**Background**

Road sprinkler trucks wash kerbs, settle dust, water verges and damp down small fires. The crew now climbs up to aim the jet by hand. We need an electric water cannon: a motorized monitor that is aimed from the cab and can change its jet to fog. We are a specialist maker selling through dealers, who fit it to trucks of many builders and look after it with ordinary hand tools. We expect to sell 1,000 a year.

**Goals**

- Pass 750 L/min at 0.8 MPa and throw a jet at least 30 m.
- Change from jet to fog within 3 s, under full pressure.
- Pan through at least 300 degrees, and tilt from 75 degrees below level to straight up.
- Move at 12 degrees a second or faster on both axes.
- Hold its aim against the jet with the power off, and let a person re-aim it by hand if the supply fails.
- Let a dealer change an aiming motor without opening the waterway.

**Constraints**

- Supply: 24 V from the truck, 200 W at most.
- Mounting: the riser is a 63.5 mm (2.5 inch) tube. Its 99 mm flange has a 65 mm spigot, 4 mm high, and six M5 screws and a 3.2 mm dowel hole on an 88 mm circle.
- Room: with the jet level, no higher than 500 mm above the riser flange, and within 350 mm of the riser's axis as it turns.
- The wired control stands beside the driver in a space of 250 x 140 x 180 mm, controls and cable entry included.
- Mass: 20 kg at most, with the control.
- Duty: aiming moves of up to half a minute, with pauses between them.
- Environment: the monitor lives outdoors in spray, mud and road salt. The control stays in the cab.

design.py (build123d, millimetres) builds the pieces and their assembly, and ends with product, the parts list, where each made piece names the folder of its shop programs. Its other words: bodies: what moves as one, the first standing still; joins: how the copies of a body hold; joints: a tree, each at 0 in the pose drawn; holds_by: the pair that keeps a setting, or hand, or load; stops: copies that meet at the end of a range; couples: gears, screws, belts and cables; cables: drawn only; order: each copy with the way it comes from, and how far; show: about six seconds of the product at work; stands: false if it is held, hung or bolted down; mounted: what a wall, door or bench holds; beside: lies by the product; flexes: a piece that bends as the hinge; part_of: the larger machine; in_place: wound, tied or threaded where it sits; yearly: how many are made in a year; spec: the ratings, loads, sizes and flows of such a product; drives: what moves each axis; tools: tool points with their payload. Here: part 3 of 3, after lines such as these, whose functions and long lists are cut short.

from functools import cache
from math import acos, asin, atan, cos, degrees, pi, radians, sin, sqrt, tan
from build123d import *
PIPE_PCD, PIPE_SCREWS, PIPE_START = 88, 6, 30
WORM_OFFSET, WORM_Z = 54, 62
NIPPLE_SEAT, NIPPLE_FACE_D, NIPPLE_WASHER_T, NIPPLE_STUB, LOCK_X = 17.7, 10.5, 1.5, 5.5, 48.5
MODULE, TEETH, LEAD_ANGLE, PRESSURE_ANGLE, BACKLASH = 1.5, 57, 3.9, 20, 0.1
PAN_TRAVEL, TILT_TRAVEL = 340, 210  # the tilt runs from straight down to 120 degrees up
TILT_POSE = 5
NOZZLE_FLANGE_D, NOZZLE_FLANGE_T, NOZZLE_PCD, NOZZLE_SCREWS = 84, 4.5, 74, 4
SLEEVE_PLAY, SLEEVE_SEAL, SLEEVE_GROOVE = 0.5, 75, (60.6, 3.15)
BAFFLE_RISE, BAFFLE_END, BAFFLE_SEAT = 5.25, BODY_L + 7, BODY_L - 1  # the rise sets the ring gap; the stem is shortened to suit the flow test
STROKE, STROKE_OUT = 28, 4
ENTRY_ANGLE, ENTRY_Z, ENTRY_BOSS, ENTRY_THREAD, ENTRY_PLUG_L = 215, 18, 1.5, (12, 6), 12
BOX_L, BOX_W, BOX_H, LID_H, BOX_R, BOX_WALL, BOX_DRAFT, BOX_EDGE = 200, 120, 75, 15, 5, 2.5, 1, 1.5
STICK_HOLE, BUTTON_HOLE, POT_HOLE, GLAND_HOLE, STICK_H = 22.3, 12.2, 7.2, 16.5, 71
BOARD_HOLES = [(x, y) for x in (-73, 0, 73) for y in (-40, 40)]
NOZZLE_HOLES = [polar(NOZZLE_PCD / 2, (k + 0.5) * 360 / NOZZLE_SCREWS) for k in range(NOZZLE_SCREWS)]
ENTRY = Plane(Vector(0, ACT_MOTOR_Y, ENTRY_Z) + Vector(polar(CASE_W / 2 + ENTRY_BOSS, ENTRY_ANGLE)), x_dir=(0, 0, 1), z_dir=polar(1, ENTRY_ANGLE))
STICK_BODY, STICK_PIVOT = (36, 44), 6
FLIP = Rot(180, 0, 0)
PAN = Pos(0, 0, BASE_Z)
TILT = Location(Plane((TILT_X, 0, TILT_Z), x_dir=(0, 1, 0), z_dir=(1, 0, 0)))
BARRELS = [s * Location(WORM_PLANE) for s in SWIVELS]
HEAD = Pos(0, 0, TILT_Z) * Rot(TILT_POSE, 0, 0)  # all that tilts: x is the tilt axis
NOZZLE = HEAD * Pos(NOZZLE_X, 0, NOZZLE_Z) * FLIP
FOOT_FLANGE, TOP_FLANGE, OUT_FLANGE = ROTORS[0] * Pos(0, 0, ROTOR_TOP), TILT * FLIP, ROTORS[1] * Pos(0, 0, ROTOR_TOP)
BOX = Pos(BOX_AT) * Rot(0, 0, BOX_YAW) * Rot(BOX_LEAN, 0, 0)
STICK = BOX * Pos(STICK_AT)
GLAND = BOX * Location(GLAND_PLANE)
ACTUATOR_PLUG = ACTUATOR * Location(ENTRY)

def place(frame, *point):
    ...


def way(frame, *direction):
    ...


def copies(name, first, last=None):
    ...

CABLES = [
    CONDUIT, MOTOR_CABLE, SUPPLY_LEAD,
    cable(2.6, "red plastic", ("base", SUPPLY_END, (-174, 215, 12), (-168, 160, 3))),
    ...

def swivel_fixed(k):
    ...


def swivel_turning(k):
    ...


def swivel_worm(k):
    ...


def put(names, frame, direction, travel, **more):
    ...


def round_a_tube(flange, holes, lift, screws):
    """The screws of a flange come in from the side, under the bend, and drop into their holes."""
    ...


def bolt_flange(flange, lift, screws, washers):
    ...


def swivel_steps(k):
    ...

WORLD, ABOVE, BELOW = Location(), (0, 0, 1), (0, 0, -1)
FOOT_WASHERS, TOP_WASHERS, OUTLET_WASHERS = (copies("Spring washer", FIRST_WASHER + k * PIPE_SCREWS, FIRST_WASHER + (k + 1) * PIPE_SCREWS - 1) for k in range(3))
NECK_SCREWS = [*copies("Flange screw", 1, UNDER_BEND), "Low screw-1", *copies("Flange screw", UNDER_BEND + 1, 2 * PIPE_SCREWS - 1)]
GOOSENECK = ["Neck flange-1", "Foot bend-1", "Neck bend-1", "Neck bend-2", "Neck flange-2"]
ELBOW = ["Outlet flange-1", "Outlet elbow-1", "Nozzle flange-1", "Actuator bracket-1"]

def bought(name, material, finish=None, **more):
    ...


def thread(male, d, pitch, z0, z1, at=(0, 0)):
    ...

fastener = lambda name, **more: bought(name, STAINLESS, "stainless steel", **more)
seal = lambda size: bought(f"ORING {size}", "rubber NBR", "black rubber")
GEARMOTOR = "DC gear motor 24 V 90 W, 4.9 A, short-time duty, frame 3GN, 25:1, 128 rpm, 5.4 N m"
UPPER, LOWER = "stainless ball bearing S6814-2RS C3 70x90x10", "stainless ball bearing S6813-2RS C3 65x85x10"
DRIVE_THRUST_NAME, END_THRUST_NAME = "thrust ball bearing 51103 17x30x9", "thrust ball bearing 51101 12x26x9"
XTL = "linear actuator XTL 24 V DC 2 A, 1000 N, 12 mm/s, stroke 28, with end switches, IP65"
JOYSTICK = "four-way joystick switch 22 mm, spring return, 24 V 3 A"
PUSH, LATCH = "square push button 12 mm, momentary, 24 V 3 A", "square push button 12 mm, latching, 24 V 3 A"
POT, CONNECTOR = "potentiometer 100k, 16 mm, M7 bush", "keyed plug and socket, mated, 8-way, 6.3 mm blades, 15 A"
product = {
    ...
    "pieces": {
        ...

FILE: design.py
        "End circlip": bought("circlip DIN 472 26x1.2", "spring steel", "blackened steel", flexible=True),
        "Spider circlip": bought("stainless circlip DIN 472 57x2", "stainless spring steel 301", "stainless steel", flexible=True),
        "Upper bearing outer": bought(UPPER, "stainless steel 420", "stainless steel", grams=85),
        "Upper bearing inner": bought(UPPER, "stainless steel 420", "stainless steel", grams=50),
        "Lower bearing outer": bought(LOWER, "stainless steel 420", "stainless steel", grams=80),
        "Lower bearing inner": bought(LOWER, "stainless steel 420", "stainless steel", grams=46),
        "Drive bearing outer": {"bought": "BEARING 6903"},
        "Drive bearing inner": {"bought": "BEARING 6903"},
        "End bearing outer": {"bought": "BEARING 6000"},
        "End bearing inner": {"bought": "BEARING 6000"},
        "Drive thrust bearing outer": bought(DRIVE_THRUST_NAME, "bearing steel 100Cr6", "steel", grams=15),
        "Drive thrust bearing inner": bought(DRIVE_THRUST_NAME, "bearing steel 100Cr6", "steel", grams=10),
        "End thrust bearing outer": bought(END_THRUST_NAME, "bearing steel 100Cr6", "steel", grams=13),
        "End thrust bearing inner": bought(END_THRUST_NAME, "bearing steel 100Cr6", "steel", grams=9),
        "Drive shim": bought("shim ring DIN 988 22x30x0.5", "steel"),
        "End shim": bought("shim ring DIN 988 19x26x0.5", "steel"),
        "Dowel": fastener("ISO2338 3x6"),
        "Shaft seal": bought("rotary shaft lip seal 10x18x4, NBR", "rubber NBR", "black rubber"),
        "Plug seal": seal("23x1.5"),
        "Gearhead seal": seal("30x1.5"),
        "Water seal": seal("64.5x3"),
        "Backup seal": seal("64.5x2"),
        "Dust seal": seal("97x2"),
        "Cover seal": seal("99.5x2"),
        "Flange seal": seal("65x2.5"),
        "Nozzle seal": seal("57x2.5"),
        "Sleeve seal": seal("60.5x2.5"),
        "Guide ring": bought("piston guide ring, filled PTFE, 4 x 1.55, for a 65 bore", "PTFE", "#6b5a48 plastic", flexible=True),
        "Grease nipple": bought("grease nipple DIN 71412 A M6", "brass", threads=thread(True, 6, 1, 0, -NIPPLE_STUB)),
        "Nipple washer": bought("sealing ring DIN 7603 A 6x10x1.5", "copper"),
        "Gearhead": bought(GEARMOTOR, "aluminium", grams=380),
        "Motor": bought(GEARMOTOR, "steel", "black paint", grams=720),
        "Gearmotor shaft": bought(GEARMOTOR, "steel", grams=25),
        "Conduit clip": bought("P-clip for 16 mm conduit", "PA6", "black plastic"),
        "Pan tie": bought("cable tie 7.6 x 350", "PA6", "black plastic", flexible=True),
        "Tilt tie": bought("cable tie 7.6 x 350, trimmed", "PA6", "black plastic", flexible=True),
        # Screws without a spring washer are set in thread locker, and those whose holes open into a gear room in thread sealant
        "Spring washer": fastener("spring washer DIN 6905 M5, captive on its screw"),
        "Cover screw": fastener("ISO4762 M5x14"),
        "Flange screw": fastener("ISO4762 M5x12"),
        "Low screw": fastener("low head socket cap screw DIN 7984 M5x12, 3 mm key", threads=thread(True, 5, 0.8, 0, -12)),
        "Outlet screw": fastener("ISO4762 M5x14"),
        "Motor screw": fastener("ISO4762 M5x50"),
        "Clip screw": fastener("ISO4762 M5x6"),
        "Lock screw": fastener("ISO4762 M5x10"),
        "Nozzle screw": fastener("ISO4762 M4x12"),
        "Baffle screw": fastener("ISO4762 M8x50"),
        "Rod bolt": bought("ISO4017 M6x30", "stainless steel 316", "stainless steel"),
        "Rod washer": fastener("spring washer DIN 127 M6"),
        "Eye bolt": bought("ISO4017 M6x50", "stainless steel 316", "stainless steel"),  # this and the rod bolt are class A4-80
        "Eye washer": fastener("ISO7089 M6"),
        "Eye nut": fastener("ISO4032 M6"),
        "Actuator": bought(XTL, "aluminium", "#dfe3e8 paint", grams=620,
                           threads=[{"male": False, "d": ENTRY_THREAD[0], "pitch": 1, "from": place(Location(ENTRY), 0, 0, 0), "to": place(Location(ENTRY), 0, 0, -ENTRY_THREAD[1] - 2)}]),
        "Actuator cap": bought(XTL, "PA6", "black plastic", grams=6),
        "Actuator rod": bought(XTL, "aluminium", grams=55),
        "Actuator plug": bought("keyed plug M12, 2-pole, 4 A, IP67, with a spigot for 16 mm conduit", "PA6", "black plastic", threads=thread(True, ENTRY_THREAD[0], 1, 0, -ENTRY_THREAD[1])),
        "Plug tie": bought("cable tie 3.6 x 100, trimmed", "PA6", "white plastic", flexible=True),
        "Lead connector": bought("keyed plug and socket, mated, 2-pole, 10 A, IP67", "PA6", "black plastic"),
        "Insert": {"bought": "INSERT M4x8"},
        "Lid screw": fastener("ISO7045 M4x20"),
        "Board screw": {"bought": "TAPPING 2.9x9.5"},
        "Gland": bought("GLAND M16", "PA6", "white plastic"),
        "Gland nut": bought("gland lock nut M16x1.5", "PA6", "white plastic", threads=thread(False, 16, 1.5, 0, 5)),
        "Joystick": bought(JOYSTICK, "PA6", "black plastic", grams=55, threads=thread(True, 22, 1, -BOX_WALL, STICK_PIVOT + 3)),
        "Joystick lever": bought(JOYSTICK, "steel", "chrome", grams=18, threads=thread(True, 6, 1, STICK_H - 12, STICK_H)),
        "Joystick ring": bought("joystick panel ring M22x1", "PA6", "black plastic", threads=thread(False, 22, 1, 0, 4)),
        "Joystick boot": bought("joystick gaiter 43 mm", "rubber EPDM", "black rubber"),
        "Joystick ball": bought("ball knob 23 mm, M6", "bakelite", "black plastic", threads=thread(False, 6, 1, STICK_H - 11, STICK_H)),
        "Pattern button": bought(PUSH, "PA6", "black plastic", threads=thread(True, 12, 0.75, 0, -10)),
        "Pattern button cap": bought(PUSH, "PC", "#0f9a52 plastic"),
        "Power button": bought(LATCH, "PA6", "black plastic", threads=thread(True, 12, 0.75, 0, -10)),
        "Power button cap": bought(LATCH, "PC", "#e8202e plastic"),
        "Fuse holder": bought("panel fuse holder 5 x 20 with fuse 10 A", "bakelite", "black plastic", threads=thread(True, 12, 0.75, 0, -10)),
        "Panel nut": bought("panel nut M12x0.75", "brass", "nickel", threads=thread(False, 12, 0.75, 0, 2.5)),
        "Potentiometer": bought(POT, "steel", "zinc steel", grams=7, threads=thread(True, 7, 0.75, -BOX_WALL, 4)),
        "Potentiometer nut": bought("panel nut M7x0.75", "brass", "nickel", threads=thread(False, 7, 0.75, 0, 2)),
        "Knob": bought("push-on pointer knob 16 mm for a knurled 6 mm shaft", "ABS", "black plastic"),
        "Harness connector": bought(CONNECTOR, "PA6", "#f3f1e4 plastic", grams=28),
    },
    "bodies": {
        "base": swivel_fixed(0),
        "pan worm": swivel_worm(0),
        "turret": [*swivel_turning(0), *GOOSENECK, *copies("Flange seal", 1, 2), *FOOT_WASHERS, *TOP_WASHERS, *NECK_SCREWS, *swivel_fixed(1)],
        "tilt worm": swivel_worm(1),
        "head": [*swivel_turning(1), *ELBOW, "Flange seal-3", *OUTLET_WASHERS, *copies("Outlet screw", 1, PIPE_SCREWS), "Nozzle seal-1", "Nozzle body-1",
                 *copies("Nozzle screw", 1, NOZZLE_SCREWS), "Spider-1", "Spider circlip-1", "Baffle-1", "Baffle screw-1", "Sleeve seal-1", *copies("Guide ring", 1, 2),
                 "Actuator-1", "Actuator cap-1", "Actuator plug-1", "Plug tie-1", "Eye washer-1", "Eye bolt-1", *copies("Eye nut", 1, 3)],
        "stick": ["Joystick lever-1", "Joystick ball-1"],
        "sleeve": ["Sleeve-1", "Sleeve post-1", "Rod washer-1", "Rod bolt-1", "Actuator rod-1"],
    },
    "joins": [
        *[[a, b, "weld"] for a, b in zip(GOOSENECK, GOOSENECK[1:])],  # TIG with argon purge, ground flush and polished
        ["Outlet flange-1", "Outlet elbow-1", "weld"], ["Outlet elbow-1", "Nozzle flange-1", "weld"],
        ["Actuator bracket-1", "Outlet elbow-1", "weld"], ["Actuator bracket-1", "Nozzle flange-1", "weld"], ["Sleeve post-1", "Sleeve-1", "weld"],
        *[[f"{ring}-{k}", f"{seat}-{k}", "press"] for k in (1, 2) for ring, seat in (
            ("Upper bearing outer", "Swivel housing"), ("Lower bearing outer", "Swivel cover"), ("Drive bearing inner", "Worm"), ("End bearing inner", "Worm"),
            ("Drive thrust bearing inner", "Worm"), ("End thrust bearing inner", "Worm"), ("Shaft seal", "Worm plug"))],
        *[[dowel, seat, "press"] for dowel, seat in zip(copies("Dowel", 1, 4), ("Swivel cover-1", "Rotor-1", "Swivel cover-2", "Rotor-2"))],
        ["Spider-1", "Nozzle body-1", "press"],
        ["Pan tie-1", "Pan boot-1", "tie"], ["Tilt tie-1", "Tilt boot-1", "tie"], ["Plug tie-1", "Actuator plug-1", "tie"],
        *[[insert, "Box-1", "press"] for insert in copies("Insert", 1, 4)],  # knurled, and melted in
        *[[f"Knob-{k}", f"Potentiometer-{k}", "press"] for k in (1, 2)],
        ["Joystick boot-1", "Joystick ring-1", "press"],
    ],
    "joints": [
        {"name": "pan", "type": "hinge", "on": "base", "moves": "turret", "at": place(PAN, 0, 0, WORM_Z), "axis": [0, 0, 1], "range": [-PAN_TRAVEL / 2, PAN_TRAVEL / 2]},
        {"name": "tilt", "type": "hinge", "on": "turret", "moves": "head", "at": place(TILT, 0, 0, WORM_Z), "axis": [1, 0, 0], "range": [-TILT_POSE, TILT_TRAVEL - TILT_POSE]},
        {"name": "pattern", "type": "slide", "on": "head", "moves": "sleeve", "at": place(NOZZLE, 0, 0, SLEEVE_SEAL), "axis": way(NOZZLE, 0, 0, 1), "range": [-STROKE_OUT, STROKE - STROKE_OUT]},
        {"name": "pan worm", "type": "hinge", "on": "base", "moves": "pan worm", "at": place(BARRELS[0], 0, 0, 0), "axis": way(PAN, 1, 0, 0)},
        {"name": "tilt worm", "type": "hinge", "on": "turret", "moves": "tilt worm", "at": place(BARRELS[1], 0, 0, 0), "axis": way(TILT, 1, 0, 0)},
        # The lever has a four-way gate and centring springs inside its unit, and doesn't turn about itself
        {"name": "joystick", "type": "ball", "on": "base", "moves": "stick", "at": place(STICK, 0, 0, STICK_PIVOT), "axis": way(BOX, 0, 0, 1),
         "range": [-12, 12], "holds_by": ["Joystick-1", "Joystick lever-1"], "flexes": "Joystick boot-1"},
    ],
    "stops": [
        *[{"joint": "pan", "at": side * PAN_TRAVEL / 2, "between": ["Pan stop ring-1", "Swivel housing-1"]} for side in (-1, 1)],
        *[{"joint": "tilt", "at": at, "between": ["Tilt stop ring-1", "Swivel housing-2"]} for at in (-TILT_POSE, TILT_TRAVEL - TILT_POSE)],
        {"joint": "pattern", "at": -STROKE_OUT, "between": ["Actuator rod-1", "Actuator-1"]},  # the actuator's end switches stop it just short of both
        {"joint": "pattern", "at": STROKE - STROKE_OUT, "between": ["Actuator rod-1", "Actuator cap-1"]},
    ],
    "couples": [{"follows": f"{axis} worm", "drive": axis, "ratio": -TEETH, "between": [f"Worm-{k}", f"Worm wheel-{k}"]} for k, axis in ((1, "pan"), (2, "tilt"))],
    "drives": [  # 5.4 N m at 128 rpm through 57:1 gives 83 N m even at a mesh friction of 0.17 (27%); the board's 5.3 A limit sets the peak
        {"joint": "pan", "by": ["Gearhead-1", "Gearmotor shaft-1"], "rated": 75, "peak": 90, "speed": 13.5, "brake": False},
        {"joint": "tilt", "by": ["Gearhead-2", "Gearmotor shaft-2"], "rated": 75, "peak": 90, "speed": 13.5, "brake": False},
        # The actuator's own rating. The sleeve needs 100 N, and the board's limit stalls it at 250 N, which the M6 bolts bear
        {"joint": "pattern", "by": ["Actuator-1", "Actuator rod-1"], "rated": 1000, "peak": 1000, "speed": 12, "brake": False},
    ],
    "tools": [{"on": "Baffle-1", "at": place(NOZZLE, 0, 0, BAFFLE_END), "payload_kg": 1.5}],
    "cables": CABLES,

    "order": [
        {"group": "gooseneck", "steps": [{"put": GOOSENECK[:1]}, put(GOOSENECK[1:2], WORLD, ABOVE, 10), put(GOOSENECK[2:3], WORLD, (-1, 0, 0), 10),
                                         put(GOOSENECK[3:4], WORLD, ABOVE, 10), put(GOOSENECK[4:], WORLD, (1, 0, 0), 10)]},
        {"group": "elbow", "steps": [{"put": ELBOW[:1]}, put(ELBOW[1:2], HEAD, (1, 0, 0), 10), put(ELBOW[2:3], HEAD, BELOW, 10), put(ELBOW[3:], HEAD, (1, 0, 0), 40)]},
        {"group": "sleeve", "steps": [{"put": ["Sleeve-1"]}, put(["Sleeve post-1"], HEAD, (1, 0, 0), 10)]},
        *swivel_steps(0),
        put(["Flange seal-1"], WORLD, ABOVE, 10),
        put(["@gooseneck"], WORLD, ABOVE, 15),
        *bolt_flange(FOOT_FLANGE, 14, NECK_SCREWS[:PIPE_SCREWS], FOOT_WASHERS),
        {"group": "tilt swivel", "steps": [*swivel_steps(1), put(["Flange seal-2"], TILT, BELOW, 10)]},
        put(["@tilt swivel"], TILT, ABOVE, 15),
        *bolt_flange(TOP_FLANGE, 14, NECK_SCREWS[PIPE_SCREWS:], TOP_WASHERS),
        put(["Flange seal-3"], TILT, ABOVE, 10),
        put(["@elbow"], TILT, ABOVE, 15),
        *bolt_flange(OUT_FLANGE, 15, copies("Outlet screw", 1, PIPE_SCREWS), OUTLET_WASHERS),
        {"group": "nozzle", "steps": [{"put": ["Nozzle body-1"]}, put(["Spider-1"], NOZZLE, BELOW, 80), put(["Spider circlip-1"], NOZZLE, BELOW, 60),
                                      put(["Baffle-1"], NOZZLE, ABOVE, 45), put(["Baffle screw-1"], NOZZLE, ABOVE, 60),
                                      put(["Guide ring-1"], NOZZLE, ABOVE, 50), put(["Sleeve seal-1"], NOZZLE, ABOVE, 45), put(["Guide ring-2"], NOZZLE, ABOVE, 15),
                                      put(["@sleeve"], NOZZLE, ABOVE, 80), put(["Nozzle seal-1"], NOZZLE, BELOW, 10)]},
        put(["@nozzle"], NOZZLE, ABOVE, 15),
        *round_a_tube(NOZZLE * FLIP, NOZZLE_HOLES, 13, copies("Nozzle screw", 1, NOZZLE_SCREWS)),
        {"group": "actuator", "steps": [{"put": ["Actuator-1", "Actuator cap-1", "Actuator rod-1"]}, put(["Eye washer-1"], HEAD, (1, 0, 0), 5), put(["Eye bolt-1"], HEAD, (1, 0, 0), 55),
                                        put(["Eye nut-1"], HEAD, (-1, 0, 0), 35), put(["Eye nut-2"], HEAD, (-1, 0, 0), 25)]},
        put(["Eye nut-3"], HEAD, (0, 1, 0), 25),  # held by a finger while the bolt is wound in; Eye nut-2 is then drawn up against the bracket
        put(["@actuator"], HEAD, (1, 0, 0), 25),
        put(["Rod washer-1"], HEAD, (1, 0, 0), 5),
        put(["Rod bolt-1"], HEAD, (1, 0, 0), 35),
        put(["Actuator plug-1"], ACTUATOR_PLUG, ABOVE, 10),
        {"put": ["Plug tie-1"], "in_place": "tied"},
        {"group": "control box", "steps": [
            {"put": ["Box-1"]},
            put(copies("Insert", 1, 4), BOX, ABOVE, 10),
            put(["Gland-1"], GLAND, ABOVE, 12),
            put(["Gland nut-1"], GLAND, BELOW, 10),
            put(["Control board-1"], BOX, ABOVE, 60),
            put(copies("Board screw", 1, len(BOARD_HOLES)), BOX, ABOVE, 65),
            {"group": "panel", "steps": [
                {"put": ["Lid-1"]},
                put(["Joystick-1", "Joystick lever-1"], BOX, BELOW, 90),
                put(["Joystick ring-1"], BOX, ABOVE, 75),
                put(["Joystick boot-1"], BOX, ABOVE, 75),
                put(["Joystick ball-1"], BOX, ABOVE, 15),
                *[put([f"{name}-{k}", f"{name} cap-{k}"], BOX, ABOVE, 30) for name, k in (("Pattern button", 1), ("Pattern button", 2), ("Power button", 1))],
                put(["Fuse holder-1"], BOX, ABOVE, 40),
                put(copies("Panel nut", 1, 4), BOX, BELOW, 35),
                put(copies("Potentiometer", 1, 2), BOX, BELOW, 30),
                put(copies("Potentiometer nut", 1, 2), BOX, ABOVE, 15),
                put(copies("Knob", 1, 2), BOX, ABOVE, 15)]},
            put(["@panel"], BOX, ABOVE, 45),
            put(copies("Lid screw", 1, 4), BOX, ABOVE, 25)]},
        put(["@control box"], BOX, (1, 0, 0), 120),
        put(["Harness connector-1"], WORLD, (0, 1, 0), 50),
        put(copies("Lead connector", 1, 2), WORLD, (0, -1, 0), 60),
    ],
    "show": [
        {"move": {"tilt": 100, "pan": 90}, "seconds": 2},
        {"move": {"pattern": STROKE - STROKE_OUT}, "seconds": 0.8},
        {"move": {"pan": -90, "tilt": 135}, "seconds": 2.4},
        {"move": {"pattern": -STROKE_OUT, "tilt": 80}, "seconds": 1},
        {"move": {"pan": 0, "tilt": 0, "pattern": 0}, "seconds": 1.6},
    ],
    "spec": {
        "grams": 15000,
        "volts": 24, "watts": 200,
        "mates": [["Swivel cover-1", f"PCD {PIPE_PCD}"]],
        "flows": [{"of": "water", "bar": 8, "in": place(PAN, 0, 0, 3), "out": place(NOZZLE, 27, 0, BAFFLE_END), "bore": 2}],  # the ring gap at the baffle is 3.7 wide
        "loads": [{"on": "Baffle-1", "newtons": 500, "way": way(NOZZLE, 0, 0, -1), "at": place(NOZZLE, 0, 0, BAFFLE_END)},
                  *[{"joint": axis, "newton_metres": 90} for axis in ("pan", "tilt")], {"joint": "pattern", "newtons": 350},
                  *[{"in": c, "bar": 8} for c in ("Neck bend-1", "Outlet elbow-1", "Nozzle body-1", "Rotor-1")]],
    },
}
